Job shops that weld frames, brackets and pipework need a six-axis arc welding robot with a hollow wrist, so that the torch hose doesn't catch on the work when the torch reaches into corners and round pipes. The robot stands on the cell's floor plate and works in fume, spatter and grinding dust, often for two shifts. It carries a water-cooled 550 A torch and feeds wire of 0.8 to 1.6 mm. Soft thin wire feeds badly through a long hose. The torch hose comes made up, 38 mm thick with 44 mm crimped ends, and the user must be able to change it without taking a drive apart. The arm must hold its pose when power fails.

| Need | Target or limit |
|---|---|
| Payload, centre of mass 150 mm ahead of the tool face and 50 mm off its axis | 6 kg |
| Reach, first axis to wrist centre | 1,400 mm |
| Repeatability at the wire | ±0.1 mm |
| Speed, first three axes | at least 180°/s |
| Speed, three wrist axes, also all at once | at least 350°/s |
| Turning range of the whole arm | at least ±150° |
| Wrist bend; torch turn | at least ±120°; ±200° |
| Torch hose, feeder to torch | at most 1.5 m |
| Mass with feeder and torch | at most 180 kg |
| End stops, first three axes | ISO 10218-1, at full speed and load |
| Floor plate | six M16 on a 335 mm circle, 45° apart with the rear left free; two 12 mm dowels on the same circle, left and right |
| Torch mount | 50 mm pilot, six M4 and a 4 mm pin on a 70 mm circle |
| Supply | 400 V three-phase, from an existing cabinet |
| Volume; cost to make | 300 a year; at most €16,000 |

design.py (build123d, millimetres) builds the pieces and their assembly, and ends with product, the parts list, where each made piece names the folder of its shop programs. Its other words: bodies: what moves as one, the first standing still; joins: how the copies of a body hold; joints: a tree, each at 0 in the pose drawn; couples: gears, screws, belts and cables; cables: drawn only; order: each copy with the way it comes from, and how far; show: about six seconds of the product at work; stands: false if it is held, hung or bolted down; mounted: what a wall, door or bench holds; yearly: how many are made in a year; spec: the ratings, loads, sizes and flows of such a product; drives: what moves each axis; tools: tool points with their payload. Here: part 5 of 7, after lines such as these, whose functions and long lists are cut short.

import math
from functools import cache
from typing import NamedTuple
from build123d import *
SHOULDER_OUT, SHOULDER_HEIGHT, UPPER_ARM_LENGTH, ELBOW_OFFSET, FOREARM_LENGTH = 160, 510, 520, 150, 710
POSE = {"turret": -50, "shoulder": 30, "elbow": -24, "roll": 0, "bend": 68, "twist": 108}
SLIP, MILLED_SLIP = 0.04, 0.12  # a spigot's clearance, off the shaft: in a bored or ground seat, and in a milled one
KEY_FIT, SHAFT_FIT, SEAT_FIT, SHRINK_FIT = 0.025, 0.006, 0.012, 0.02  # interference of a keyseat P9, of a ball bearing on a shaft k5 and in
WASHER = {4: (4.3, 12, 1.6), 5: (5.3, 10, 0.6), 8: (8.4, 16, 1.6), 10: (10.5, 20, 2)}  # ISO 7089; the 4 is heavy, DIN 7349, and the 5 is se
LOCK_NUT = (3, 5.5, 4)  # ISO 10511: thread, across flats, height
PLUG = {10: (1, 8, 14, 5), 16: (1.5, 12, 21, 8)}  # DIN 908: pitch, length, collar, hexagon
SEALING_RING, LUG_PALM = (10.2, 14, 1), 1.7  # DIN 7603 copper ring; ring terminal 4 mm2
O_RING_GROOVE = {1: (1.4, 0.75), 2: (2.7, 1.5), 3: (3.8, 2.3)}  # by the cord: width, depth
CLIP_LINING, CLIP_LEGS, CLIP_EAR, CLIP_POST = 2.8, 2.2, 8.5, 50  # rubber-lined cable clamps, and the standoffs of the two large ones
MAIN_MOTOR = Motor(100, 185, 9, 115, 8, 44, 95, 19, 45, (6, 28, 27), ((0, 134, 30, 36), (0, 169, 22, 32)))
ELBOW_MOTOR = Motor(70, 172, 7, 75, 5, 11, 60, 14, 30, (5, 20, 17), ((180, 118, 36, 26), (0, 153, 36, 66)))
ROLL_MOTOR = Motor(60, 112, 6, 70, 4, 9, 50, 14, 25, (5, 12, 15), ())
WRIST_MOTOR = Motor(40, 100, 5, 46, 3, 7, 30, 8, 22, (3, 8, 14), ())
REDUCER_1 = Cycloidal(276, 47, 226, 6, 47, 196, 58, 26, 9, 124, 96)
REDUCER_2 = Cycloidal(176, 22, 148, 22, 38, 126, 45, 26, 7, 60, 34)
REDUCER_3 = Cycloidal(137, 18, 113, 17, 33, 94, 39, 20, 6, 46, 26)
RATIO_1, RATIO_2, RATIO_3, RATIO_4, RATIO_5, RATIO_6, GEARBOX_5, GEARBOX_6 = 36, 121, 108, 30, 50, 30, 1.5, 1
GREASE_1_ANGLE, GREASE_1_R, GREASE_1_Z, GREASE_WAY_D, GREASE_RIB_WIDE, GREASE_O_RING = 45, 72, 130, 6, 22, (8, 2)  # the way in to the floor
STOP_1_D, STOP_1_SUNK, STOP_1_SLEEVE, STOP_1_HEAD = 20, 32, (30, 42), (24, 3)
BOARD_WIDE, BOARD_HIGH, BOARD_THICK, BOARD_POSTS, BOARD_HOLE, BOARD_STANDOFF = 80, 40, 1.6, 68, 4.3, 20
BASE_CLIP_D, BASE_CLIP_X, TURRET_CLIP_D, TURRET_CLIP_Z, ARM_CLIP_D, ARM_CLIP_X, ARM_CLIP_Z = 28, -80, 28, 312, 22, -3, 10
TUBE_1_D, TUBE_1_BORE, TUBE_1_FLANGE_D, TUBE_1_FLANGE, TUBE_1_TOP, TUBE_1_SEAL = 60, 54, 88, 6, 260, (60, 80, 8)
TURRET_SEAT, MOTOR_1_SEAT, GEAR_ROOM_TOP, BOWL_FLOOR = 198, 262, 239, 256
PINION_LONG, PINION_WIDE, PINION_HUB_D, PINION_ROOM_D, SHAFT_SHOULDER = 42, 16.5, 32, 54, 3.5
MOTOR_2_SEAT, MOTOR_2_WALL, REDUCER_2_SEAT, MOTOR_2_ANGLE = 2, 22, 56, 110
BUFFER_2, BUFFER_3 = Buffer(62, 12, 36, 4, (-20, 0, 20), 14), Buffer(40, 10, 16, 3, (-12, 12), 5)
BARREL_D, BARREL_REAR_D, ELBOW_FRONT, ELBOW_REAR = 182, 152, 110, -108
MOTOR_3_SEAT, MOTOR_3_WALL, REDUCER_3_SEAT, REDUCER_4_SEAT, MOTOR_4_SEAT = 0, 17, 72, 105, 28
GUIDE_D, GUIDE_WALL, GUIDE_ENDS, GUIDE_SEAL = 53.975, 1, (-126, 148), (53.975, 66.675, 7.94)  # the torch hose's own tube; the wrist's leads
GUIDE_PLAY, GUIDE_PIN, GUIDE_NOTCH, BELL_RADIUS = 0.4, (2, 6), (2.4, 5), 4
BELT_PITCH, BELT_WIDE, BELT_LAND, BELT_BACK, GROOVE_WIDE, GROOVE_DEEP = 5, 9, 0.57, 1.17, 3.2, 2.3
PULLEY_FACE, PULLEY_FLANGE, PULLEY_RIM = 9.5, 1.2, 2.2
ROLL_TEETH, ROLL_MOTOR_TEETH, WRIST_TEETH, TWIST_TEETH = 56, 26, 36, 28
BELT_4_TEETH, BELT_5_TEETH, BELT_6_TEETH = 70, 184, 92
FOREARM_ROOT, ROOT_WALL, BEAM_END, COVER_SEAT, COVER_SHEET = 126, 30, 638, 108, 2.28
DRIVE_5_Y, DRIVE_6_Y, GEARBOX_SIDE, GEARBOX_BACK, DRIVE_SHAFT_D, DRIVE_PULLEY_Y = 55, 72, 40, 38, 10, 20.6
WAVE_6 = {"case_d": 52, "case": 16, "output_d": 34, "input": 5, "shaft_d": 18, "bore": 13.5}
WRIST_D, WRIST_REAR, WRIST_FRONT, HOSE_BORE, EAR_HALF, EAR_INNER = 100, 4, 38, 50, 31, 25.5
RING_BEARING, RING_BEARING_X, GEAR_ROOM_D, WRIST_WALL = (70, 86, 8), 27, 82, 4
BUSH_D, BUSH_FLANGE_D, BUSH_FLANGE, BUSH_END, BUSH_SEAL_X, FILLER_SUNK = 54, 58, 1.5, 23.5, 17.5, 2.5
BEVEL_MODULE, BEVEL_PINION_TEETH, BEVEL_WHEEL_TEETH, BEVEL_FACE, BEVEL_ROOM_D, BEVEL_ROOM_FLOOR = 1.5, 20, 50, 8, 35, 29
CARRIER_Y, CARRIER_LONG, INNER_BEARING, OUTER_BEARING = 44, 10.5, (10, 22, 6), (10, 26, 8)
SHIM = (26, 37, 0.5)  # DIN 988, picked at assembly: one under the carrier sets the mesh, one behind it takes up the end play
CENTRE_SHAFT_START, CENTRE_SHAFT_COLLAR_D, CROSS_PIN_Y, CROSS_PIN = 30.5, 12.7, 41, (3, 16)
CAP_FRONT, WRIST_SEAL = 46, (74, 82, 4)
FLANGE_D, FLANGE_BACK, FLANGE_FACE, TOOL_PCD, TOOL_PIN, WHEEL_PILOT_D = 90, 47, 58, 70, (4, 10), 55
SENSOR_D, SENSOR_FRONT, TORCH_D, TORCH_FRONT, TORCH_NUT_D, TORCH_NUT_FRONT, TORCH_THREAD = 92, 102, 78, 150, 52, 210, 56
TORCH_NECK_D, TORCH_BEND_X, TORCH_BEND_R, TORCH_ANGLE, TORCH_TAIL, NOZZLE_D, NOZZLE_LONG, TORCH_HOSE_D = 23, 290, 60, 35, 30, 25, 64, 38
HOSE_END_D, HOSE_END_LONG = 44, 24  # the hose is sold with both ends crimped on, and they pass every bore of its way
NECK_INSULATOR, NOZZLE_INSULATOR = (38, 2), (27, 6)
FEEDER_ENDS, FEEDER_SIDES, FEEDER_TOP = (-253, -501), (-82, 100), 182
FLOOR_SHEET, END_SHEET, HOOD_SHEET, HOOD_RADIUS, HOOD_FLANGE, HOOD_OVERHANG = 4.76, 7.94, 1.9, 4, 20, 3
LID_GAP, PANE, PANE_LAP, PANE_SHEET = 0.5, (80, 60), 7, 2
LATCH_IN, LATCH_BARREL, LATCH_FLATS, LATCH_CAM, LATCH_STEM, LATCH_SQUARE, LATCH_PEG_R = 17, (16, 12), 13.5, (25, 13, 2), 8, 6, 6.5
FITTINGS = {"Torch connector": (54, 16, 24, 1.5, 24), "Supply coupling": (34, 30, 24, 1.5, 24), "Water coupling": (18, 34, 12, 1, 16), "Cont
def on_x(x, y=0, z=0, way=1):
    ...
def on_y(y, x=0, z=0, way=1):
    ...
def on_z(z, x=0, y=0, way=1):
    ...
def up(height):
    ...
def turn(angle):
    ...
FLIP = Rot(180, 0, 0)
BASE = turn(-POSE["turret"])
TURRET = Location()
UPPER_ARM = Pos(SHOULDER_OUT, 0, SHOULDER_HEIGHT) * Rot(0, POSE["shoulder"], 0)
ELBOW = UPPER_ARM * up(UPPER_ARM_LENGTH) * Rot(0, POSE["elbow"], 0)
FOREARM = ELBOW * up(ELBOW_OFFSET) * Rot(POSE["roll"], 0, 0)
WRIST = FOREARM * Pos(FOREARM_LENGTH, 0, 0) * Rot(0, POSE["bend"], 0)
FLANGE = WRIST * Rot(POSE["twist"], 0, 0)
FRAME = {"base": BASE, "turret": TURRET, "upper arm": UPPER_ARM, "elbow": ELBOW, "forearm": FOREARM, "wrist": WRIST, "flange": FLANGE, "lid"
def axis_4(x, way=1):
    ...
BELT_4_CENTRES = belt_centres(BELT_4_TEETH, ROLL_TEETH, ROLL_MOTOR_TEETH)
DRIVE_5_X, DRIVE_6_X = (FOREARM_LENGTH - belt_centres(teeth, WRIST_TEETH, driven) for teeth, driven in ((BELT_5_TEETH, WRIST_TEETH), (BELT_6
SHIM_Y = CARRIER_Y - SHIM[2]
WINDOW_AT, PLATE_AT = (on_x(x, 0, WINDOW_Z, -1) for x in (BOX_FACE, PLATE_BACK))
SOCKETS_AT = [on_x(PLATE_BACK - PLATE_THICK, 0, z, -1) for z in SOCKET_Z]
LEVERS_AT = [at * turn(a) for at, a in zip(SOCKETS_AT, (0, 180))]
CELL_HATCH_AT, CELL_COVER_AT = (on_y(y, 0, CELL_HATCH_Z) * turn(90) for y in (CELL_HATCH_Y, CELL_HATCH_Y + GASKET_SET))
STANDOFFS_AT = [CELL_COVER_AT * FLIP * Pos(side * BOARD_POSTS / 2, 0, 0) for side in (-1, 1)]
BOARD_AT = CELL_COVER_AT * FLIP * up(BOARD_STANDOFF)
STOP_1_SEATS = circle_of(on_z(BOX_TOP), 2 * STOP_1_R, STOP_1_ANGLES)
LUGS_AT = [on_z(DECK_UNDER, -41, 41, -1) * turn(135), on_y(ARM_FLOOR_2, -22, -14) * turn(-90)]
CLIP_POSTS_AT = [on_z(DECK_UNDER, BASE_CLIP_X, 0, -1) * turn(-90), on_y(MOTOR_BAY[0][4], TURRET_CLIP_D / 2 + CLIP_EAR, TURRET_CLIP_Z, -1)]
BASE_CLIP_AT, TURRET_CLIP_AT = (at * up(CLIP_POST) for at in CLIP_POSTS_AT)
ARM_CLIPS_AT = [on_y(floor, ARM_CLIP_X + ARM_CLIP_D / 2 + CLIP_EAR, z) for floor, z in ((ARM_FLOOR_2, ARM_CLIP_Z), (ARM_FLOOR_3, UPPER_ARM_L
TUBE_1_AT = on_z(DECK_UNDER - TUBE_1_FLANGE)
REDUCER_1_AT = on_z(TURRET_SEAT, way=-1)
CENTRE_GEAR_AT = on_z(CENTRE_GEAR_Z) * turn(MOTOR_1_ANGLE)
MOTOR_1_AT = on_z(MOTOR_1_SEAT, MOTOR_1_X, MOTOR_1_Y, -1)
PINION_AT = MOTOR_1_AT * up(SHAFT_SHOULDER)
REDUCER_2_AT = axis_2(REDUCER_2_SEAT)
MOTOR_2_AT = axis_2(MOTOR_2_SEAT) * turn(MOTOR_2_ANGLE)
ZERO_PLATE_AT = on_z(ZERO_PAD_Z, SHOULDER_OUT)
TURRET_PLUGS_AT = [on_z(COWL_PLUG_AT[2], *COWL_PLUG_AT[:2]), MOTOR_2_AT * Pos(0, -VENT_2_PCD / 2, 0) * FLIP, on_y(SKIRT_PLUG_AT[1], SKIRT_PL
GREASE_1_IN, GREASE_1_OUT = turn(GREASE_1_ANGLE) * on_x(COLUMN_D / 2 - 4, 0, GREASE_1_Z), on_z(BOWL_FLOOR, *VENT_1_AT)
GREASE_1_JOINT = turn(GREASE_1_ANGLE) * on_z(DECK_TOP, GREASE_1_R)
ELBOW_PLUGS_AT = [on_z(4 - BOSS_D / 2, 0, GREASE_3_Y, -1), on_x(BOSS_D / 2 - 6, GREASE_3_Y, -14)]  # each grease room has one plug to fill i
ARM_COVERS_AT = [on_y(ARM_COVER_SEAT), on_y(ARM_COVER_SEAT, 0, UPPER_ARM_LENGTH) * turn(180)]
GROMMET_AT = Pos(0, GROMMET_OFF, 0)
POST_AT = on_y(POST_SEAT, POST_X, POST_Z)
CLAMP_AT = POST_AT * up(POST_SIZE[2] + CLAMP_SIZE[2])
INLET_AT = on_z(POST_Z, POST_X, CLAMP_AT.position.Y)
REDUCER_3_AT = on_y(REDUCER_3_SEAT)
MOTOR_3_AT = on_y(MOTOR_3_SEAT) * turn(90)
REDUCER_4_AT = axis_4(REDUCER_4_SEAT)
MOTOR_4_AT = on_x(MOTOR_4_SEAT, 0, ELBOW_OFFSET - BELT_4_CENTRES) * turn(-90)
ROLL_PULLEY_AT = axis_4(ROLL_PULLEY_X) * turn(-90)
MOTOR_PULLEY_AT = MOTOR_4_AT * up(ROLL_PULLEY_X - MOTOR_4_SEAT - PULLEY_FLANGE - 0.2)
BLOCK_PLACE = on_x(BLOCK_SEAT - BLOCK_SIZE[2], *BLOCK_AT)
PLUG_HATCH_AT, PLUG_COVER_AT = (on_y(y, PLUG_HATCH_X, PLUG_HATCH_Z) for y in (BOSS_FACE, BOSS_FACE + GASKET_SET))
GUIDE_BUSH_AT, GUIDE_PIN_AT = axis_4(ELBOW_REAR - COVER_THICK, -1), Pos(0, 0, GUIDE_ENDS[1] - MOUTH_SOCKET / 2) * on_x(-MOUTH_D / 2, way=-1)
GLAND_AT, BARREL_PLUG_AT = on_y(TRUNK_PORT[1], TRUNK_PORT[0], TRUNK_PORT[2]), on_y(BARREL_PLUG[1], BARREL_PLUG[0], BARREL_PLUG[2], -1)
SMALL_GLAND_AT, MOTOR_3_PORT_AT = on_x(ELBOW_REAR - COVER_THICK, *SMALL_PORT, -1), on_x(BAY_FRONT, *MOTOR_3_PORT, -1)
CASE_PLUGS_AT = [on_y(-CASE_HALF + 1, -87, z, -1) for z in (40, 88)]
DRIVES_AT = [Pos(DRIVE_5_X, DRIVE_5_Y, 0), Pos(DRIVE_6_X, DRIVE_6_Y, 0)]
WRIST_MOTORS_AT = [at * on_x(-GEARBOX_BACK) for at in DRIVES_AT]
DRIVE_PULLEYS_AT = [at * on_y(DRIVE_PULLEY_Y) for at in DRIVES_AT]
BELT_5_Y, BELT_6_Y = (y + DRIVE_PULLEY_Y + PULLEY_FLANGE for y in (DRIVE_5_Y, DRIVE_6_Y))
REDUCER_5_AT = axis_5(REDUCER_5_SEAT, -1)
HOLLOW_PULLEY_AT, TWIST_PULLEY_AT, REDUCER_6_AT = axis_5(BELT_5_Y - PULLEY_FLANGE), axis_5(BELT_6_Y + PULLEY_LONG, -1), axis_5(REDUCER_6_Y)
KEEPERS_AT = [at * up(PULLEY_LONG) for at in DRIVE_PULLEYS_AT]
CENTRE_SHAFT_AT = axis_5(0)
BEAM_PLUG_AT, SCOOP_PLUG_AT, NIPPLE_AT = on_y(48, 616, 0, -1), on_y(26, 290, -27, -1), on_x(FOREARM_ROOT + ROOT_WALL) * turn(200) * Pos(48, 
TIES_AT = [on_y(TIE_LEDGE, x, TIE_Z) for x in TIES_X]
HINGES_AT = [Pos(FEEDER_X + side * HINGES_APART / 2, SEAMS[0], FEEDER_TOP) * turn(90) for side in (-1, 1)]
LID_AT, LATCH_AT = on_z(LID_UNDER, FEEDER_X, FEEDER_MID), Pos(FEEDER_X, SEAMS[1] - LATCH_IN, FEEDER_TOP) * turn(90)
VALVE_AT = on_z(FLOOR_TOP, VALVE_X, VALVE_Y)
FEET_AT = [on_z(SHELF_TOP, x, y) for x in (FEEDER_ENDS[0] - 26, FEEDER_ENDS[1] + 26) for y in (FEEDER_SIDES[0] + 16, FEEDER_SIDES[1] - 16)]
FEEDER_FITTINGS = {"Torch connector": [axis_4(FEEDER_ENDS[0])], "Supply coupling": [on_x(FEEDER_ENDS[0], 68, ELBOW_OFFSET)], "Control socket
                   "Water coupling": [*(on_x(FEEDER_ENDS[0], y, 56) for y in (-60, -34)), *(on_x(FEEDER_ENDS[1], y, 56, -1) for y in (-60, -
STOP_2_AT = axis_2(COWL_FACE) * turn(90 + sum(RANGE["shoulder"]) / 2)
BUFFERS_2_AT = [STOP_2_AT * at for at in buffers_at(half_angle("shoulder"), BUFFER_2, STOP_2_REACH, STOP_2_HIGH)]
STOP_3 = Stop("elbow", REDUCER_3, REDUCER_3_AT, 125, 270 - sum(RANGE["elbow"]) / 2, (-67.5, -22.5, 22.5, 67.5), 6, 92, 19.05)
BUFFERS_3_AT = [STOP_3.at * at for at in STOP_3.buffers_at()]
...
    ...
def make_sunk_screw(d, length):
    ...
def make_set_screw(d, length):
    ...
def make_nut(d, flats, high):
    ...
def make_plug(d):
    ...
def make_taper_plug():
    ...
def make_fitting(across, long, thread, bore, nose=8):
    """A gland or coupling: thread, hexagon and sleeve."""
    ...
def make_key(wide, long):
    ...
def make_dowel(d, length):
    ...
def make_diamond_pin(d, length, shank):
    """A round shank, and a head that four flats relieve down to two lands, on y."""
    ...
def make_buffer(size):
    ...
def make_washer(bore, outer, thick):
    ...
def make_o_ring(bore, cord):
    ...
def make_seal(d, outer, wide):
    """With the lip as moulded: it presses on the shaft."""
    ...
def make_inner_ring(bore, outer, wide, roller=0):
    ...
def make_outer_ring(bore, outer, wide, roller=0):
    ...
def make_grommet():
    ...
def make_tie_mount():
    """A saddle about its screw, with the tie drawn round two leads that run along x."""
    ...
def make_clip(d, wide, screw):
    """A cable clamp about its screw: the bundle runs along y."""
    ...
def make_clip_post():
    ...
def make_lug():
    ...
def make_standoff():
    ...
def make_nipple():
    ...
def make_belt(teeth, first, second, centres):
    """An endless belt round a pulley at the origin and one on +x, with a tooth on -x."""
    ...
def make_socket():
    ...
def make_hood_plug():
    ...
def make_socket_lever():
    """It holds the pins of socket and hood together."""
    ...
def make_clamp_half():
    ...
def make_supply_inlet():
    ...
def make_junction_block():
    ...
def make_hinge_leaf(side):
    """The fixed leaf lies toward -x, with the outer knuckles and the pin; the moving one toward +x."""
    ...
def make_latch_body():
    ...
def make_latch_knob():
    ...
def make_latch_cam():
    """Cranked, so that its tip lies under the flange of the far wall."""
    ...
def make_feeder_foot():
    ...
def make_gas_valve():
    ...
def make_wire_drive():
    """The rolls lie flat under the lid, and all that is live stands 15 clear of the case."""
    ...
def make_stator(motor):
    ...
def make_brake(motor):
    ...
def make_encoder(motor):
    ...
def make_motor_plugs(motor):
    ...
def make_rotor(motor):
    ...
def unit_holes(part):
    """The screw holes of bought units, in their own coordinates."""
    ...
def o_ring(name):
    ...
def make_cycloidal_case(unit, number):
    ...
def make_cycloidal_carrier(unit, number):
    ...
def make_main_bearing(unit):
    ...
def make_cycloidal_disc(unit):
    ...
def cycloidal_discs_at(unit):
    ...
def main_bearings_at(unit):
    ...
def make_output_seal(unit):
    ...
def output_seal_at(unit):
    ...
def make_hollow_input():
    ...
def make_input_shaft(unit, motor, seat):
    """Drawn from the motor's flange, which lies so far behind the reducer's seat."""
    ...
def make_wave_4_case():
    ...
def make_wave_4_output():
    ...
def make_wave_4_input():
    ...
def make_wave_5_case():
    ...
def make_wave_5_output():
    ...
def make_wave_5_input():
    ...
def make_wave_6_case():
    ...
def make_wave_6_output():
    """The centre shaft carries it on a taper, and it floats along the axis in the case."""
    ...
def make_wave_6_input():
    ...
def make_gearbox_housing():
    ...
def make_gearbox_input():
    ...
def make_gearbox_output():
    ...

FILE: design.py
def make_bevel_pinion():
    root = -1.25 * BEVEL_MODULE
    toe, heel = (bevel_cone(BEVEL_PINION_TEETH, BEVEL_WHEEL_TEETH, root, scale) for scale in (BEVEL_TOE, 1))
    bore = DRIVE_SHAFT_D - SHRINK_FIT
    with BuildPart() as pinion:
        revolve(outline([(bore, toe[1]), toe, heel, (CROSS_PIN[1], heel[1]), (CROSS_PIN[1], CARRIER_Y - 0.5), (13, CARRIER_Y - 0.5), (13, CARRIER_Y), (bore, CARRIER_Y)]), Axis.Z)
        add(bevel_teeth(BEVEL_PINION_TEETH, BEVEL_WHEEL_TEETH, POSE["bend"]))
        add(rod(CROSS_PIN[0], -CROSS_PIN[1] - 1, 1, CROSS_PIN_AT), mode=Mode.SUBTRACT)
    return pinion.part


def make_bevel_wheel():
    root, lip, pilot, bore = -1.25 * BEVEL_MODULE, BUSH_SEAT + BUSH_FLANGE + 0.4, WHEEL_PILOT_D - SLIP, BUSH_D + 0.3
    toe, heel = (bevel_cone(BEVEL_WHEEL_TEETH, BEVEL_PINION_TEETH, root, scale) for scale in (BEVEL_TOE, 1))
    wide, groove = O_RING_GROOVE[2][0], bore + 2 * O_RING_GROOVE[2][1]
    with BuildPart() as wheel:
        revolve(outline([(bore, lip), (groove, lip), (groove, toe[1]), toe, heel, (heel[0], RING_BEARING_X), (pilot, RING_BEARING_X), (pilot, RING_BEARING_X + 2), (pilot - 1, RING_BEARING_X + 2.5),
                         (HOSE_BORE, RING_BEARING_X + 2.5), (HOSE_BORE, BUSH_END + 0.5), (bore, BUSH_END + 0.5)]), Axis.Z)
        add(rod(groove, BUSH_SEAL_X - wide / 2, BUSH_SEAL_X + wide / 2), mode=Mode.SUBTRACT)
        add(bevel_teeth(BEVEL_WHEEL_TEETH, BEVEL_PINION_TEETH, 180 / BEVEL_WHEEL_TEETH - POSE["twist"]))
        add(bored(unit_holes("bevel wheel")), mode=Mode.SUBTRACT)
    return wheel.part


# ---------------------------------------------------------------- bought: torch

def make_collision_sensor():
    pilot, bore, waist = HOSE_BORE - SLIP, HOSE_END_D + 2, (FLANGE_FACE + SENSOR_FRONT) / 2
    with BuildPart() as sensor:
        revolve(outline(broken([(bore, FLANGE_FACE - 3), (pilot, FLANGE_FACE - 3), (pilot, FLANGE_FACE), (SENSOR_D, FLANGE_FACE), (SENSOR_D, waist), (SENSOR_D - 6, waist), (SENSOR_D - 6, waist + 3), (SENSOR_D - 2, waist + 3),
                                (SENSOR_D - 2, SENSOR_FRONT - 8), (SENSOR_D - 8, SENSOR_FRONT - 6), (SENSOR_D - 8, SENSOR_FRONT), (bore, SENSOR_FRONT)], 1)), Axis.Z)
        add(bored(unit_holes("sensor")), mode=Mode.SUBTRACT)
    return sensor.part


def make_torch_body():
    with BuildPart() as body:
        with BuildSketch(Plane.XZ) as side:
            Polygon(*((d / 2, z) for d, z in ((4, SENSOR_FRONT - 12), (TORCH_THREAD, SENSOR_FRONT - 12), (TORCH_THREAD, SENSOR_FRONT), (TORCH_D, SENSOR_FRONT), (TORCH_D, TORCH_FRONT), (36, TORCH_FRONT), (36, TORCH_FRONT + 30), (4, TORCH_FRONT + 30))), align=None)
            fillet(side.vertices().group_by(Axis.X)[-1].sort_by(Axis.Y)[-1], 10)
        revolve(axis=Axis.Z)
    return body.part


def make_hose_end():
    return make_round(*broken([(TORCH_HOSE_D, 0), (HOSE_END_D, 0), (HOSE_END_D, HOSE_END_LONG), (TORCH_HOSE_D, HOSE_END_LONG)], 0.3))


def make_torch_nut():
    with BuildPart() as nut:
        revolve(outline(broken([(36, TORCH_FRONT), (TORCH_NUT_D, TORCH_FRONT), (TORCH_NUT_D, TORCH_NUT_FRONT - 5), (TORCH_NUT_D - 12, TORCH_NUT_FRONT), (TORCH_NECK_D, TORCH_NUT_FRONT), (TORCH_NECK_D, TORCH_FRONT + 30), (36, TORCH_FRONT + 30)], 1)), Axis.Z)
    return nut.part


NOZZLE_AT = Pos(0, -TORCH_BEND_R, TORCH_BEND_X) * Rot(TORCH_ANGLE, 0, 0) * Pos(0, TORCH_BEND_R, TORCH_TAIL)


def make_torch_neck():
    with BuildPart() as neck:
        with BuildLine(Plane.YZ):
            Line((0, TORCH_FRONT + 30), (0, TORCH_BEND_X))
            bend = CenterArc((-TORCH_BEND_R, TORCH_BEND_X), TORCH_BEND_R, 0, TORCH_ANGLE)
            Line(bend @ 1, bend @ 1 + (bend % 1) * TORCH_TAIL)
        with BuildSketch(Plane.XY.offset(TORCH_FRONT + 30)):
            Circle(TORCH_NECK_D / 2)
            Circle(2, mode=Mode.SUBTRACT)
        sweep()
        add(spun([(4, 0), (18, 0), (18, 20), (12, 26), (12, 40), (4, 40)], NOZZLE_AT))
    return neck.part


# ---------------------------------------------------------------- assembly

def screws(name):
    s = SCREWS[name]
    return [FRAME[s.link] * at * (make_sunk_screw(s.d, s.length) if s.head == "ISO10642" else make_screw(s.head, s.d, s.length)) for at in s.at]


def nuts(name):
    s = SCREWS[name]
    return [FRAME[s.link] * at * up(-s.grip) * FLIP * make_nut(*LOCK_NUT) for at in s.at]


def dowel_pin(name):
    pin = DOWELS[name]
    return FRAME[pin.link] * pin.at * up(-pin.sunk) * (make_diamond_pin(pin.d, pin.length, pin.sunk) if pin.diamond else make_dowel(pin.d, pin.length))


def washers(name):
    s = SCREWS[name]
    return [FRAME[s.link] * at * up(-s.washer) * make_washer(*WASHER[s.d]) for at in s.at]


def feeder_fittings(name):
    across, long, thread, _, nose = FITTINGS[name]
    return [ELBOW * at * make_fitting(across, long, thread, 0.3 * thread, nose) for at in FEEDER_FITTINGS[name]]


R1, R2, R3, R4, R5 = REDUCER_1_AT, REDUCER_2_AT, ELBOW * REDUCER_3_AT, ELBOW * REDUCER_4_AT, FOREARM * REDUCER_5_AT
MAIN_MOTORS, M3, M4, WRIST_MOTORS = [MOTOR_1_AT, MOTOR_2_AT], ELBOW * MOTOR_3_AT, ELBOW * MOTOR_4_AT, [FOREARM * at for at in WRIST_MOTORS_AT]
D5, D6 = (FOREARM * at for at in DRIVES_AT)
R6, GUIDE = FOREARM * REDUCER_6_AT, FOREARM * on_x(0)
SHAFT_6, AXIS_6, TOOL = FOREARM * CENTRE_SHAFT_AT, WRIST * on_x(0), FLANGE * on_x(0)
GREASE_PORTS = [*TURRET_PLUGS_AT, *(ELBOW * at for at in ELBOW_PLUGS_AT)]
TAPER_PORTS = [BASE * GREASE_1_IN, GREASE_1_OUT, *(WRIST * at for at in FILLERS_AT)]
BUFFERS = {"Shoulder": BUFFERS_2_AT, "Elbow": [ELBOW * at for at in BUFFERS_3_AT]}
LATCH, HINGES = ELBOW * LATCH_AT, [ELBOW * at for at in HINGES_AT]
BELT_GAP = (PULLEY_FACE - BELT_WIDE) / 2

if __name__ == "__main__":
    assembly = Compound(children=[
        BASE * make_base(),  # Base-1
        BASE * WINDOW_AT * make_connector_gasket(),  # Connector gasket-1
        BASE * PLATE_AT * make_connector_plate(),  # Connector plate-1
        *[BASE * at * make_socket() for at in SOCKETS_AT],  # Base socket
        *[BASE * at * make_hood_plug() for at in SOCKETS_AT],  # Base plug
        *[BASE * at * make_socket_lever() for at in LEVERS_AT],  # Socket lever
        *[link * at * make_lug() for link, at in zip((BASE, UPPER_ARM), LUGS_AT)],  # Earth lug
        *[link * at * make_clip_post() for link, at in zip((BASE, TURRET), CLIP_POSTS_AT)],  # Clip standoff
        BASE * BASE_CLIP_AT * make_clip(BASE_CLIP_D, 15, 6),  # Base cable clamp-1
        TURRET_CLIP_AT * make_clip(TURRET_CLIP_D, 15, 6),  # Turret cable clamp-1
        *[UPPER_ARM * at * make_clip(ARM_CLIP_D, 12, 5) for at in ARM_CLIPS_AT],  # Arm cable clamp
        *[BASE * at * make_standoff() for at in STANDOFFS_AT],  # Board standoff
        BASE * BOARD_AT * make_backup_board(),  # Backup board-1
        BASE * CELL_HATCH_AT * make_cell_gasket(),  # Cell gasket-1
        BASE * CELL_COVER_AT * make_cell_cover(),  # Cell cover-1
        BASE * STOP_1_SEATS[0] * make_turret_stop(),  # Turret stop-1
        BASE * STOP_1_SEATS[0] * make_washer(STOP_1_D, *STOP_1_SLEEVE),  # Stop sleeve-1
        BASE * TUBE_1_AT * make_turret_tube(),  # Turret tube-1
        R1 * make_cycloidal_case(REDUCER_1, 1),  # Reducer 1 case-1
        R1 * make_cycloidal_carrier(REDUCER_1, 1),  # Reducer 1 carrier-1
        R1 * make_hollow_input(),  # Reducer 1 input-1
        *[R1 * at * make_cycloidal_disc(REDUCER_1) for at in cycloidal_discs_at(REDUCER_1)],  # Reducer 1 disc
        *[R1 * at * make_main_bearing(REDUCER_1) for at in main_bearings_at(REDUCER_1)],  # Reducer 1 bearing
        R1 * output_seal_at(REDUCER_1) * make_output_seal(REDUCER_1),  # Reducer 1 seal-1
        R1 * o_ring(1),  # Case 1 O-ring-1
        R1 * o_ring("tube"),  # Tube O-ring-1
        BASE * GREASE_1_JOINT * up(-O_RING_GROOVE[GREASE_O_RING[1]][1] / 2) * make_o_ring(*GREASE_O_RING),  # Grease way O-ring-1
        CENTRE_GEAR_AT * make_centre_gear(),  # Centre gear-1
        TURRET * make_turret(),  # Turret-1
        on_z(GEAR_ROOM_TOP + TUBE_1_SEAL[2], way=-1) * make_seal(*TUBE_1_SEAL),  # Turret tube seal-1
        *[at * make_stator(MAIN_MOTOR) for at in MAIN_MOTORS],  # Main motor stator
        *[at * make_brake(MAIN_MOTOR) for at in MAIN_MOTORS],  # Main motor brake
        *[at * make_encoder(MAIN_MOTOR) for at in MAIN_MOTORS],  # Main motor encoder
        *[at * make_motor_plugs(MAIN_MOTOR) for at in MAIN_MOTORS],  # Main motor plugs
        *[at * make_rotor(MAIN_MOTOR) for at in MAIN_MOTORS],  # Main motor rotor
        *[at * key_at(MAIN_MOTOR.shaft, MAIN_MOTOR.key) * make_key(*MAIN_MOTOR.key[:2]) for at in MAIN_MOTORS],  # Main motor key
        PINION_AT * make_pinion(),  # Pinion-1
        PINION_AT * up(PINION_LONG) * make_washer(6.4, 25, 2),  # Pinion washer-1
        ZERO_PLATE_AT * make_zero_plate(),  # Zero plate-1
        *[at * make_washer(*SEALING_RING) for at in GREASE_PORTS],  # Sealing ring
        *[at * up(SEALING_RING[2]) * make_plug(10) for at in GREASE_PORTS],  # Grease plug
        *[at * make_taper_plug() for at in TAPER_PORTS],  # Taper plug

        *[at * make_plug(10) for at in (FOREARM * SCOOP_PLUG_AT, ELBOW * BARREL_PLUG_AT)],  # Small plug
        R2 * make_cycloidal_case(REDUCER_2, 2),  # Reducer 2 case-1
        R2 * make_cycloidal_carrier(REDUCER_2, 2),  # Reducer 2 carrier-1
        MOTOR_2_AT * make_input_shaft(REDUCER_2, MAIN_MOTOR, REDUCER_2_SEAT - MOTOR_2_SEAT),  # Reducer 2 input-1
        *[R2 * at * make_cycloidal_disc(REDUCER_2) for at in cycloidal_discs_at(REDUCER_2)],  # Reducer 2 disc
        *[R2 * at * make_main_bearing(REDUCER_2) for at in main_bearings_at(REDUCER_2)],  # Reducer 2 bearing
        R2 * output_seal_at(REDUCER_2) * make_output_seal(REDUCER_2),  # Reducer 2 seal-1
        R2 * o_ring(2),  # Case 2 O-ring-1
        STOP_2_AT * make_shoulder_stop(),  # Shoulder stop-1
        *[at * make_buffer(BUFFER_2) for at in BUFFERS["Shoulder"]],  # Shoulder buffer
        UPPER_ARM * make_upper_arm(),  # Upper arm-1
        UPPER_ARM * ARM_COVERS_AT[0] * make_lower_arm_cover(),  # Lower arm cover-1
        UPPER_ARM * ARM_COVERS_AT[1] * make_upper_arm_cover(),  # Upper arm cover-1
        *[UPPER_ARM * at * GROMMET_AT * up(COVER_SHEET) * make_grommet() for at in ARM_COVERS_AT],  # Grommet
        UPPER_ARM * POST_AT * make_hose_post(),  # Hose post-1
        *[UPPER_ARM * CLAMP_AT * side * make_clamp_half() for side in (FLIP, Location())],  # Hose clamp
        UPPER_ARM * INLET_AT * make_supply_inlet(),  # Supply inlet-1
        R3 * make_cycloidal_case(REDUCER_3, 3),  # Reducer 3 case-1
        R3 * make_cycloidal_carrier(REDUCER_3, 3),  # Reducer 3 carrier-1
        M3 * make_input_shaft(REDUCER_3, ELBOW_MOTOR, REDUCER_3_SEAT - MOTOR_3_SEAT),  # Reducer 3 input-1
        *[R3 * at * make_cycloidal_disc(REDUCER_3) for at in cycloidal_discs_at(REDUCER_3)],  # Reducer 3 disc
        *[R3 * at * make_main_bearing(REDUCER_3) for at in main_bearings_at(REDUCER_3)],  # Reducer 3 bearing
        R3 * output_seal_at(REDUCER_3) * make_output_seal(REDUCER_3),  # Reducer 3 seal-1
        R3 * o_ring(3),  # Case 3 O-ring-1
        ELBOW * STOP_3.at * make_elbow_stop(),  # Elbow stop-1
        *[at * make_buffer(BUFFER_3) for at in BUFFERS["Elbow"]],  # Elbow buffer
        ELBOW * make_elbow_housing(),  # Elbow housing-1
        M3 * make_stator(ELBOW_MOTOR),  # Elbow motor stator-1
        M3 * make_brake(ELBOW_MOTOR),  # Elbow motor brake-1
        M3 * make_encoder(ELBOW_MOTOR),  # Elbow motor encoder-1
        M3 * make_motor_plugs(ELBOW_MOTOR),  # Elbow motor plugs-1
        M3 * make_rotor(ELBOW_MOTOR),  # Elbow motor rotor-1
        M3 * key_at(ELBOW_MOTOR.shaft, ELBOW_MOTOR.key) * make_key(*ELBOW_MOTOR.key[:2]),  # Elbow motor key-1
        *[at * make_plug(16) for at in (*(ELBOW * at for at in CASE_PLUGS_AT), FOREARM * BEAM_PLUG_AT)],  # Large plug
        ELBOW * GLAND_AT * make_fitting(36, 24, 32, 22),  # Cable gland-1
        ELBOW * SMALL_GLAND_AT * make_fitting(20, 20, 16, 7),  # Small gland-1
        ELBOW * MOTOR_3_PORT_AT * make_round(*broken([(11, -10), (16.6, -10), (16.6, 0), (11, 0)], 0.8)),  # Lead bush-1
        ELBOW * make_roll_ring(),  # Roll ring-1
        R4 * make_wave_4_case(),  # Reducer 4 case-1
        R4 * make_wave_4_output(),  # Reducer 4 output-1
        R4 * make_wave_4_input(),  # Reducer 4 wave generator-1
        ELBOW * ROLL_PULLEY_AT * make_roll_pulley(),  # Roll pulley-1
        *[ELBOW * ROLL_PULLEY_AT * at * make_set_screw(4, 8) for at in ROLL_SET_SCREWS_AT],  # Roll pulley set screw
        ELBOW * make_motor_bracket(),  # Motor bracket-1
        M4 * make_stator(ROLL_MOTOR),  # Roll motor stator-1
        M4 * make_brake(ROLL_MOTOR),  # Roll motor brake-1
        M4 * make_encoder(ROLL_MOTOR),  # Roll motor encoder-1
        M4 * turn(90) * make_motor_plugs(ROLL_MOTOR),  # Roll motor plug-1
        M4 * make_rotor(ROLL_MOTOR),  # Roll motor rotor-1
        M4 * key_at(ROLL_MOTOR.shaft, ROLL_MOTOR.key) * make_key(*ROLL_MOTOR.key[:2]),  # Roll motor key-1
        ELBOW * MOTOR_PULLEY_AT * make_motor_pulley(),  # Motor pulley-1
        ELBOW * MOTOR_PULLEY_AT * pulley_set_screw_at(ROLL_MOTOR.shaft, 6) * make_set_screw(4, 6),  # Motor pulley set screw-1
        ELBOW * ROLL_PULLEY_AT * up(BELT_GAP - 0.1) * make_belt(BELT_4_TEETH, ROLL_TEETH, ROLL_MOTOR_TEETH, BELT_4_CENTRES),  # Roll belt-1
        ELBOW * make_rear_cover(),  # Rear cover-1
        ELBOW * axis_4(ELBOW_REAR - 8.2) * make_seal(*GUIDE_SEAL),  # Roll tube seal-1
        ELBOW * BLOCK_PLACE * make_junction_block(),  # Junction block-1
        ELBOW * PLUG_HATCH_AT * make_plug_gasket(),  # Plug gasket-1
        ELBOW * PLUG_COVER_AT * make_plug_cover(),  # Plug cover-1
        ELBOW * GUIDE_BUSH_AT * make_guide_bush(),  # Guide bush-1
        ELBOW * make_feeder_channel(),  # Feeder channel-1
        ELBOW * make_feeder_shelf(),  # Feeder shelf-1
        *[ELBOW * at * make_feeder_foot() for at in FEET_AT],  # Feeder foot
        ELBOW * make_feeder_floor(),  # Feeder floor-1
        ELBOW * make_feeder_front(),  # Feeder front-1
        ELBOW * make_feeder_back(),  # Feeder back-1
        ELBOW * make_feeder_hood(),  # Feeder hood-1
        ELBOW * make_feeder_side(),  # Feeder side-1
        ELBOW * LID_AT * make_feeder_lid(),  # Feeder lid-1
        ELBOW * LID_AT * up(-PANE_SHEET) * make_feeder_window(),  # Feeder window-1
        *[at * make_hinge_leaf(-1) for at in HINGES],  # Hinge fixed leaf
        *[at * make_hinge_leaf(1) for at in HINGES],  # Hinge moving leaf
        LATCH * make_latch_body(),  # Latch body-1
        LATCH * make_latch_knob(),  # Latch knob-1
        LATCH * up(-HOOD_SHEET) * FLIP * make_nut(LATCH_BARREL[0], 19, 3),  # Latch nut-1
        LATCH * make_latch_cam(),  # Latch cam-1
        ELBOW * make_wire_drive(),  # Wire drive-1
        ELBOW * VALVE_AT * make_gas_valve(),  # Gas valve-1
        *feeder_fittings("Torch connector"),  # Torch connector
        ELBOW * axis_4(FEEDER_ENDS[0] + FITTINGS["Torch connector"][1]) * make_hose_end(),  # Rear hose end-1
        *feeder_fittings("Supply coupling"),  # Supply coupling
        *feeder_fittings("Control socket"),  # Control socket
        *feeder_fittings("Water coupling"),  # Water coupling
        *feeder_fittings("Wire inlet"),  # Wire inlet
        FOREARM * make_forearm(),  # Forearm-1
        GUIDE * make_roll_tube(),  # Roll tube-1
        GUIDE * make_hose_guide(),  # Hose guide-1
        GUIDE * make_guide_mouth(),  # Guide mouth-1
        GUIDE * GUIDE_PIN_AT * up(-0.1) * FLIP * make_dowel(*GUIDE_PIN),  # Guide pin-1
        FOREARM * NIPPLE_AT * make_nipple(),  # Grease nipple-1
        *[FOREARM * at * make_tie_mount() for at in TIES_AT],  # Tie mount
        FOREARM * LAND_AT * make_belt_gasket(),  # Belt gasket-1
        FOREARM * COVER_AT * make_forearm_cover(),  # Forearm cover-1
        *[at * make_stator(WRIST_MOTOR) for at in WRIST_MOTORS],  # Wrist motor stator
        *[at * make_brake(WRIST_MOTOR) for at in WRIST_MOTORS],  # Wrist motor brake
        *[at * make_encoder(WRIST_MOTOR) for at in WRIST_MOTORS],  # Wrist motor encoder
        *[at * make_motor_plugs(WRIST_MOTOR) for at in WRIST_MOTORS],  # Wrist motor plug
        *[at * make_rotor(WRIST_MOTOR) for at in WRIST_MOTORS],  # Wrist motor rotor
        *[at * make_key(*DRIVE_KEY[:2]) for at in (*(m * key_at(WRIST_MOTOR.shaft, WRIST_MOTOR.key) for m in WRIST_MOTORS), *(d * on_y(0) * key_at(DRIVE_SHAFT_D, DRIVE_KEY) for d in (D5, D6)), SHAFT_6 * key_at(DRIVE_SHAFT_D, CENTRE_KEY))],  # Wrist key
        D5 * make_gearbox_housing(),  # Gearbox 5 housing-1
        WRIST_MOTORS[0] * make_gearbox_input(),  # Gearbox 5 input-1
        D5 * on_y(0) * make_gearbox_output(),  # Gearbox 5 output-1
        D6 * make_gearbox_housing(),  # Gearbox 6 housing-1
        WRIST_MOTORS[1] * make_gearbox_input(),  # Gearbox 6 input-1
        D6 * on_y(0) * make_gearbox_output(),  # Gearbox 6 output-1
        *[at * make_drive_bracket() for at in (D5, D6)],  # Drive bracket
        *[FOREARM * at * make_wrist_pulley() for at in DRIVE_PULLEYS_AT],  # Wrist pulley
        *[FOREARM * at * make_pulley_keeper() for at in KEEPERS_AT],  # Pulley keeper
        FOREARM * on_y(BELT_5_Y + BELT_GAP, DRIVE_5_X) * make_belt(BELT_5_TEETH, WRIST_TEETH, WRIST_TEETH, FOREARM_LENGTH - DRIVE_5_X),  # Bend belt-1
        FOREARM * on_y(BELT_6_Y + BELT_GAP, DRIVE_6_X) * make_belt(BELT_6_TEETH, WRIST_TEETH, TWIST_TEETH, FOREARM_LENGTH - DRIVE_6_X),  # Twist belt-1
        FOREARM * make_wrist_housing(),  # Wrist housing-1
        *[FOREARM * at * up(-7) * make_dowel(4, 14) for at in WRIST_DOWELS_AT],  # Wrist dowel
        FOREARM * make_wrist_cover(),  # Wrist cover-1
        R6 * make_wave_6_case(),  # Reducer 6 case-1
        R6 * make_wave_6_output(),  # Reducer 6 output-1
        R6 * make_wave_6_input(),  # Reducer 6 wave generator-1
        FOREARM * TWIST_PULLEY_AT * make_twist_pulley(),  # Twist pulley-1
        FOREARM * TWIST_PULLEY_AT * pulley_set_screw_at(WAVE_6["shaft_d"], 6) * make_set_screw(4, 6),  # Twist pulley set screw-1
        R5 * make_wave_5_case(),  # Reducer 5 case-1
        R5 * make_wave_5_output(),  # Reducer 5 output-1
        R5 * make_wave_5_input(),  # Reducer 5 wave generator-1
        R5 * o_ring(5),  # Output 5 O-ring-1
        FOREARM * HOLLOW_PULLEY_AT * make_hollow_pulley(),  # Hollow pulley-1
        SHAFT_6 * up(OUTER_BEARING_Y) * make_outer_ring(*OUTER_BEARING),  # Pulley bearing outer ring-1
        SHAFT_6 * up(OUTER_BEARING_Y) * make_inner_ring(*OUTER_BEARING),  # Pulley bearing inner ring-1
        SHAFT_6 * make_centre_shaft(),  # Centre shaft-1
        SHAFT_6 * up(CARRIER_Y) * make_bearing_carrier(),  # Bearing carrier-1
        *[SHAFT_6 * up(y) * make_washer(*SHIM) for y in (SHIM_Y, CARRIER_Y + CARRIER_LONG)],  # Carrier shim
        SHAFT_6 * up(CARRIER_Y) * make_outer_ring(*INNER_BEARING),  # Pinion bearing outer ring-1
        SHAFT_6 * up(CARRIER_Y) * make_inner_ring(*INNER_BEARING),  # Pinion bearing inner ring-1
        SHAFT_6 * make_bevel_pinion(),  # Bevel pinion-1
        SHAFT_6 * CROSS_PIN_AT * FLIP * make_dowel(*CROSS_PIN),  # Cross pin-1
        WRIST * make_wrist_body(),  # Wrist body-1
        AXIS_6 * make_hose_bush(),  # Hose bush-1
        AXIS_6 * up(RING_BEARING_X) * make_outer_ring(*RING_BEARING, 2.5),  # Flange bearing outer ring-1
        AXIS_6 * up(RING_BEARING_X) * make_inner_ring(*RING_BEARING, 2.5),  # Flange bearing inner ring-1
        AXIS_6 * make_bearing_cap(),  # Bearing cap-1
        AXIS_6 * up(CAP_FRONT - 0.3) * FLIP * make_seal(*WRIST_SEAL),  # Flange seal-1
        TOOL * make_bevel_wheel(),  # Bevel wheel-1
        TOOL * up(BUSH_SEAL_X) * make_o_ring(BUSH_D - 1, 2),  # Bush O-ring-1
        TOOL * make_tool_flange(),  # Tool flange-1
        dowel_pin("Tool dowel"),  # Tool dowel-1
        TOOL * make_collision_sensor(),  # Collision sensor-1
        TOOL * make_torch_body(),  # Torch body-1
        TOOL * up(SENSOR_FRONT - 12 - HOSE_END_LONG) * make_hose_end(),  # Front hose end-1
        TOOL * make_torch_nut(),  # Torch nut-1
        TOOL * make_torch_neck(),  # Torch neck-1
        TOOL * up(TORCH_NUT_FRONT) * make_washer(TORCH_NECK_D, *NECK_INSULATOR),  # Neck insulator-1
        TOOL * NOZZLE_AT * up(-NOZZLE_INSULATOR[1]) * make_washer(TORCH_NECK_D, *NOZZLE_INSULATOR),  # Nozzle insulator-1
        TOOL * NOZZLE_AT * make_round((18, 0), (NOZZLE_D, 0), (NOZZLE_D, NOZZLE_LONG - 18), (NOZZLE_D - 7, NOZZLE_LONG), (NOZZLE_D - 10, NOZZLE_LONG), (NOZZLE_D - 4, NOZZLE_LONG - 18), (NOZZLE_D - 4, 20), (18, 20)),  # Gas nozzle-1
        TOOL * NOZZLE_AT * make_round((1.3, 40), (10, 40), (10, NOZZLE_LONG - 10), (5, NOZZLE_LONG - 1), (1.3, NOZZLE_LONG - 1)),  # Contact tip-1
        dowel_pin("Carrier 1 dowel"),  # Carrier 1 dowel-1
        dowel_pin("Case 1 dowel"),  # Case 1 dowel-1
        dowel_pin("Case 2 dowel"),  # Case 2 dowel-1
        dowel_pin("Rear stop dowel"),  # Rear stop dowel-1
        dowel_pin("Front stop dowel"),  # Front stop dowel-1
        dowel_pin("Carrier 2 dowel"),  # Carrier 2 dowel-1
        dowel_pin("Carrier 3 dowel"),  # Carrier 3 dowel-1
        dowel_pin("Case 3 dowel"),  # Case 3 dowel-1
        dowel_pin("Roll ring dowel"),  # Roll ring dowel-1
        dowel_pin("Case 4 dowel"),  # Case 4 dowel-1
        dowel_pin("Output 4 dowel"),  # Output 4 dowel-1
        dowel_pin("Case 5 dowel"),  # Case 5 dowel-1
        dowel_pin("Output 5 dowel"),  # Output 5 dowel-1
        dowel_pin("Bevel wheel dowel"),  # Bevel wheel dowel-1
        *nuts("Hood hinge screw"),  # Hood hinge nut
        *nuts("Lid hinge screw"),  # Lid hinge nut
        *nuts("Feeder wall screw"),  # Feeder wall nut
        *washers("Base earth screw"),  # Base earth washer
        *washers("Arm earth screw"),  # Arm earth washer
        *washers("Carrier 2 screw"),  # Carrier 2 washer
        *washers("Carrier 3 screw"),  # Carrier 3 washer
        *washers("Motor bracket screw"),  # Motor bracket washer
        *washers("Drive bracket screw"),  # Drive bracket washer
        *washers("Guide bush screw"),  # Guide bush washer
        *washers("Centre shaft screw"),  # Centre shaft washer
        *screws("Base earth screw"),  # Base earth screw
        *screws("Base clip screw"),  # Base clip screw
        *screws("Turret clip screw"),  # Turret clip screw
        *screws("Arm earth screw"),  # Arm earth screw
        *screws("Arm clip screw"),  # Arm clip screw
        *screws("Connector plate screw"),  # Connector plate screw
        *screws("Socket screw"),  # Socket screw
        *screws("Cell cover screw"),  # Cell cover screw
        *screws("Stop 1 screw"),  # Stop 1 screw
        *screws("Standoff screw"),  # Standoff screw
        *screws("Board screw"),  # Board screw
        *screws("Guide tube screw"),  # Guide tube screw
        *screws("Carrier 1 screw"),  # Carrier 1 screw
        *screws("Case 1 screw"),  # Case 1 screw
        *screws("Centre gear screw"),  # Centre gear screw
        *screws("Pinion screw"),  # Pinion screw
        *screws("Motor 1 screw"),  # Motor 1 screw
        *screws("Motor 2 screw"),  # Motor 2 screw
        *screws("Case 2 screw"),  # Case 2 screw
        *screws("Stop 2 screw"),  # Stop 2 screw
        *screws("Buffer 2 screw"),  # Buffer 2 screw
        *screws("Zero plate screw"),  # Zero plate screw
        *screws("Carrier 2 screw"),  # Carrier 2 screw
        *screws("Carrier 3 screw"),  # Carrier 3 screw
        *screws("Arm cover screw"),  # Arm cover screw
        *screws("Hose post screw"),  # Hose post screw
        *screws("Hose clamp screw"),  # Hose clamp screw
        *screws("Motor 3 screw"),  # Motor 3 screw
        *screws("Case 3 screw"),  # Case 3 screw
        *screws("Stop 3 screw"),  # Stop 3 screw
        *screws("Buffer 3 screw"),  # Buffer 3 screw
        *screws("Roll ring screw"),  # Roll ring screw
        *screws("Case 4 screw"),  # Case 4 screw
        *screws("Motor bracket screw"),  # Motor bracket screw
        *screws("Motor 4 screw"),  # Motor 4 screw
        *screws("Rear cover screw"),  # Rear cover screw
        *screws("Junction block screw"),  # Junction block screw
        *screws("Plug cover screw"),  # Plug cover screw
        *screws("Guide bush screw"),  # Guide bush screw
        *screws("Feeder channel screw"),  # Feeder channel screw
        *screws("Feeder shelf screw"),  # Feeder shelf screw
        *screws("Feeder foot screw"),  # Feeder foot screw
        *screws("Feeder mount screw"),  # Feeder mount screw
        *screws("Gas valve screw"),  # Gas valve screw
        *screws("Feeder floor screw"),  # Feeder floor screw
        *screws("Wire drive screw"),  # Wire drive screw
        *screws("Feeder hood screw"),  # Feeder hood screw
        *screws("Feeder front screw"),  # Feeder front screw
        *screws("Feeder wall screw"),  # Feeder wall screw
        *screws("Hood hinge screw"),  # Hood hinge screw
        *screws("Lid hinge screw"),  # Lid hinge screw
        *screws("Latch screw"),  # Latch screw
        *screws("Forearm screw"),  # Forearm screw
        *screws("Tie mount screw"),  # Tie mount screw
        *screws("Wrist motor screw"),  # Wrist motor screw
        *screws("Gearbox screw"),  # Gearbox screw
        *screws("Drive bracket screw"),  # Drive bracket screw
        *screws("Wrist housing screw"),  # Wrist housing screw
        *screws("Case 5 screw"),  # Case 5 screw
        *screws("Hollow pulley screw"),  # Hollow pulley screw
        *screws("Keeper screw"),  # Keeper screw
        *screws("Centre shaft screw"),  # Centre shaft screw
        *screws("Case 6 screw"),  # Case 6 screw
        *screws("Forearm cover screw"),  # Forearm cover screw
        *screws("Wrist cover screw"),  # Wrist cover screw
        *screws("Wrist body screw"),  # Wrist body screw
        *screws("Bearing cap screw"),  # Bearing cap screw
        *screws("Bevel wheel screw"),  # Bevel wheel screw
        *screws("Collision sensor screw"),  # Collision sensor screw
    ])

# ---------------------------------------------------------------- product: pieces

ORANGE, GREY, BRIGHT, BLACK = "#f0560f paint", "#565b63 paint", "aluminium", "black paint"
MADE = {
    "Base": ("cast iron", GREY), "Connector plate": ("mild steel S235", GREY), "Backup board": ("FR4", "green plastic"), "Turret tube": ("steel C45", "blackened steel"),
    "Centre gear": ("case-hardening steel 16MnCr5", "steel"), "Pinion": ("case-hardening steel 16MnCr5", "steel"), "Turret": ("ductile iron", ORANGE), "Zero plate": ("stainless steel 304", "stainless steel"),
    "Shoulder stop": ("steel C45", "blackened steel"), "Elbow stop": ("steel C45", "blackened steel"), "Upper arm": ("aluminium A356", ORANGE), "Hose post": ("aluminium 6061-T6", BRIGHT),
    "Lower arm cover": ("aluminium 5052-H32", ORANGE), "Upper arm cover": ("aluminium 5052-H32", ORANGE),
    "Elbow housing": ("aluminium A356", ORANGE), "Roll ring": ("aluminium 6061-T6", GREY), "Rear cover": ("aluminium 6061-T6", GREY), "Motor bracket": ("aluminium 6061-T6", BRIGHT),
    "Roll pulley": ("aluminium 7075-T6", BRIGHT), "Motor pulley": ("aluminium 7075-T6", BRIGHT), "Roll tube": ("stainless steel 304", "stainless steel"),
    "Forearm": ("aluminium A356", ORANGE), "Forearm cover": ("aluminium 5052-H32", ORANGE), "Drive bracket": ("aluminium 6061-T6", BRIGHT),
    "Wrist pulley": ("aluminium 7075-T6", BRIGHT), "Hollow pulley": ("aluminium 7075-T6", BRIGHT), "Wrist housing": ("aluminium 6061-T6", BRIGHT), "Wrist cover": ("aluminium 6061-T6", BRIGHT),
    "Wrist body": ("aluminium 7075-T6", BRIGHT), "Bearing carrier": ("aluminium 7075-T6", BRIGHT), "Centre shaft": ("alloy steel 42CrMo4", "steel"), "Bearing cap": ("aluminium 7075-T6", BRIGHT),
    "Tool flange": ("alloy steel 42CrMo4", "steel"), "Feeder channel": ("mild steel S235", GREY), "Feeder shelf": ("mild steel S235", GREY), "Feeder floor": ("aluminium 5052-H32", GREY),
    "Feeder front": ("aluminium 5052-H32", GREY), "Feeder back": ("aluminium 5052-H32", GREY), "Feeder hood": ("aluminium 5052-H32", GREY),
    "Connector gasket": ("rubber EPDM", "black rubber"), "Belt gasket": ("rubber EPDM", "black rubber"), "Hose bush": ("acetal (POM)", "black plastic"),
    "Turret stop": ("alloy steel 42CrMo4", "blackened steel"), "Cell cover": ("aluminium 5052-H32", GREY), "Cell gasket": ("rubber EPDM", "black rubber"),
    "Hose guide": ("stainless steel 304", "stainless steel"), "Guide bush": ("acetal (POM)", "black plastic"), "Guide mouth": ("acetal (POM)", "black plastic"), "Pulley keeper": ("stainless steel 304", "stainless steel"),
    "Feeder side": ("aluminium 5052-H32", GREY), "Feeder lid": ("aluminium 5052-H32", GREY), "Feeder window": ("PC", "#4a55c8 plastic"),
    "Twist pulley": ("aluminium 7075-T6", BRIGHT), "Plug cover": ("aluminium 5052-H32", ORANGE), "Plug gasket": ("rubber EPDM", "black rubber"),
}


def rounded(vector):
    return [round(v, 4) + 0.0 for v in vector]


def way_of(at, way=(0, 0, 1)):
    return rounded((at * Pos(*way)).position - at.position)


def thread(male, d, pitch, start, end):
    return {"male": male, "d": d, "pitch": pitch, "from": [0, 0, start], "to": [0, 0, end]}


def threads(holes):
    return [{"male": False, "d": h.d, "pitch": h.pitch, "from": rounded(h.at.position), "to": rounded((h.at * up(-h.depth)).position)} for h in holes if h.pitch]


def bought(name, material, finish, grams, threads=(), **more):
    return {"bought": name, "material": material, "finish": finish, "grams": grams, **({"threads": list(threads)} if threads else {}), **more}


def servo(prefix, name, grams, plugs="plugs", tapped=()):
    """A servo motor as sold; the grams are those of stator, brake, encoder, plugs and rotor."""
    looks = (("stator", "steel", BLACK), ("brake", "steel", BLACK), ("encoder", "aluminium", BLACK), (plugs, "PA6", "black plastic"), ("rotor", "steel", "steel"))
    return {f"{prefix} {part}": bought(name, material, finish, g, tapped if part == "rotor" else ()) for (part, material, finish), g in zip(looks, grams)}


def gearing(prefix, name, grams, tapped, finish="steel"):
    return {f"{prefix} {part}": bought(name, "rubber FKM" if part == "seal" else "steel", "black rubber" if part == "seal" else finish, g, threads(unit_holes(tapped[part])) if part in tapped else ()) for part, g in grams.items()}


def fitting(name, finish, grams, d, pitch, nose=8, material="brass"):
    return bought(name, material, finish, grams, [thread(True, d, pitch, 0, -nose)])


def bearing(prefix, name, grams):
    return {f"{prefix} {ring} ring": bought(name, "bearing steel 100Cr6", "steel", grams / 2) for ring in ("outer", "inner")}


def belt(teeth):
    return bought(f"timing belt HTD {teeth * BELT_PITCH}-5M-{BELT_WIDE}", "rubber CR", "black rubber", round(0.19 * teeth), flexible=True)


def key(wide, long):
    return bought(f"parallel key DIN6885 A {wide} x {wide} x {long}, steel C45", "steel C45", "steel", round(wide * wide * long * 0.0075, 1))


def diamond_pin(pin):
    return bought(f"diamond locating pin {pin.d} x {pin.length}, hardened steel, shank ground to r6, head to {pin.d - SLIP:g}", "steel", "steel", round(pin.d * pin.d * pin.length * 0.0053, 1))


def plug(d, grams):
    pitch, length, _, flats = PLUG[d]
    return bought(f"screw plug DIN908 M{d}x{pitch}, steel, hexagon socket {flats}", "steel", "blackened steel", grams, [thread(True, d, pitch, 0, -length)])


def clip(d, wide, screw, grams):
    return bought(f"fixing clamp DIN 3016-1 with rubber lining, {d} x {wide}, for M{screw}", "steel", "zinc steel", grams)


WASHED = {name.replace("screw", "washer"): s for name, s in SCREWS.items() if s.washer}
NUTTED = {name.replace("screw", "nut"): SCREWS[name] for name in ("Hood hinge screw", "Lid hinge screw", "Feeder wall screw")}
MODULES = "frame for two keyed modules (power: 20 poles 500 V 16 A and earth; signal: 2 x 17 poles 160 V 10 A)"
CAM_LATCH, BUTT_HINGE = "quarter-turn cam latch with wing knob and detent, for a 16 mm hole", "butt hinge 40 x 25 x 1, stainless"
SERVO = "with shaft seal, 24 V brake of that torque, absolute encoder and thermal protector"
TORCH = "water-cooled MIG/MAG robot torch 550 A, 35 degree neck"
CONNECTOR = "central torch connector 550 A in an insulating body, M24x1.5, with the plug of the torch hose"
BEVEL_SET = f"lapped bevel gear set, module {BEVEL_MODULE}, {BEVEL_PINION_TEETH} and {BEVEL_WHEEL_TEETH} teeth, case-hardened"
BOUGHT = {
    "Base socket": bought(f"rectangular connector size 6 B, bulkhead housing with {MODULES}", "aluminium", BRIGHT, 120),
    "Base plug": bought(f"rectangular connector size 6 B, hood with {MODULES}", "aluminium", BRIGHT, 190),
    "Socket lever": bought("locking clip of a rectangular connector size 6 B", "steel", "zinc steel", 45),
    "Earth lug": bought("bare ring terminal 4 mm2, M5", "copper", "tin", 1.5),
    "Clip standoff": bought("hexagon standoff M6 x 50, male-female, 10 across flats, steel", "steel", "zinc steel", 33, [thread(True, 6, 1, 0, -10), thread(False, 6, 1, CLIP_POST, CLIP_POST - 12)]),
    "Base cable clamp": clip(BASE_CLIP_D, 15, 6, 20), "Turret cable clamp": clip(TURRET_CLIP_D, 15, 6, 20), "Arm cable clamp": clip(ARM_CLIP_D, 12, 5, 9),
    "Board standoff": bought("hexagon standoff M4 x 20, female-female, 7 across flats, brass", "brass", "brass", 6, [thread(False, 4, 0.7, 0, 8), thread(False, 4, 0.7, BOARD_STANDOFF, BOARD_STANDOFF - 8)]),
    "Supply inlet": bought("insulated line coupling for welding current and gas, 600 A", "brass", "black plastic", 420),
    "Cable gland": fitting("cable gland M32x1.5 with a split insert for two cables, nickel-plated", "nickel", 70, 32, 1.5),
    "Small gland": fitting("cable gland M16x1.5, nickel-plated", "nickel", 20, 16, 1.5),
    "Grommet": bought("rubber grommet for a 32 mm hole, 32 x 25, 2 mm panel", "rubber EPDM", "black rubber", 4),
    "Tie mount": bought("cable tie 3.6 x 100 on a screw saddle for M3, nylon, 180 N", "PA6", "black plastic", 1.2),
    "Lead bush": bought("cable bush 11 x 16 x 10, epdm", "rubber EPDM", "black rubber", 2),
    **gearing("Reducer 1", f"hollow cycloidal reducer, {RATIO_1}:1, 980 Nm, with main bearings", {"case": 8600, "carrier": 6400, "input": 1200, "disc": 1300, "bearing": 330, "seal": 60}, {"carrier": "carrier 1", "input": "input 1"}, "#7d8085 paint"),
    **gearing("Reducer 2", f"two-stage cycloidal reducer, {RATIO_2}:1, 600 Nm, with main bearings", {"case": 2500, "carrier": 2500, "input": 450, "disc": 640, "bearing": 170, "seal": 30}, {"carrier": "carrier 2"}),
    **gearing("Reducer 3", f"two-stage cycloidal reducer, {RATIO_3}:1, 245 Nm, with main bearings", {"case": 1250, "carrier": 1150, "input": 280, "disc": 300, "bearing": 110, "seal": 20}, {"carrier": "carrier 3"}),
    **gearing("Reducer 4", f"large-bore strain wave reducer, {RATIO_4}:1, 54 Nm, sealed, with crossed roller bearing", {"case": 1600, "output": 1400, "wave generator": 500}, {"case": "case 4"}),
    **gearing("Reducer 5", f"flat hollow strain wave reducer, {RATIO_5}:1, 17 Nm, sealed, with crossed roller bearing", {"case": 240, "output": 240, "wave generator": 110}, {"output": "output 5", "wave generator": "input 5"}),
    **gearing("Reducer 6", f"flat hollow strain wave reducer, {RATIO_6}:1, 4 Nm, 9 at the peak, to 8500 rpm, sealed, output with a taper bore", {"case": 110, "output": 60, "wave generator": 35}, {"case": "case 6"}),

    **gearing("Gearbox 5", f"right-angle servo gearbox 40, spiral bevel, {GEARBOX_5}:1, 2 Nm, taper shaft", {"housing": 210, "input": 35, "output": 55}, {"housing": "gearbox", "output": "gearbox output"}, BRIGHT),
    **gearing("Gearbox 6", f"right-angle servo gearbox 40, spiral bevel, {GEARBOX_6}:1, 2 Nm, taper shaft", {"housing": 210, "input": 35, "output": 55}, {"housing": "gearbox", "output": "gearbox output"}, BRIGHT),
    **servo("Main motor", "AC servo motor 2 kW, 400 V, 6.4 Nm, to 4500 rpm, " + SERVO, (3700, 1150, 450, 150, 1350), tapped=threads(unit_holes("rotor"))),
    **servo("Elbow motor", "AC servo motor 750 W, 400 V, 2.4 Nm, to 4500 rpm, " + SERVO, (1700, 560, 220, 110, 610)),
    **servo("Roll motor", "AC servo motor 400 W, 400 V, 1.27 Nm, to 6000 rpm, " + SERVO, (850, 330, 120, 10, 290), "plug"),
    **servo("Wrist motor", "AC servo motor 150 W, 400 V, 0.48 Nm, to 6000 rpm, " + SERVO, (370, 150, 55, 5, 110), "plug"),
    "Main motor key": key(*MAIN_MOTOR.key[:2]), "Elbow motor key": key(*ELBOW_MOTOR.key[:2]), "Roll motor key": key(*ROLL_MOTOR.key[:2]), "Wrist key": key(*DRIVE_KEY[:2]),
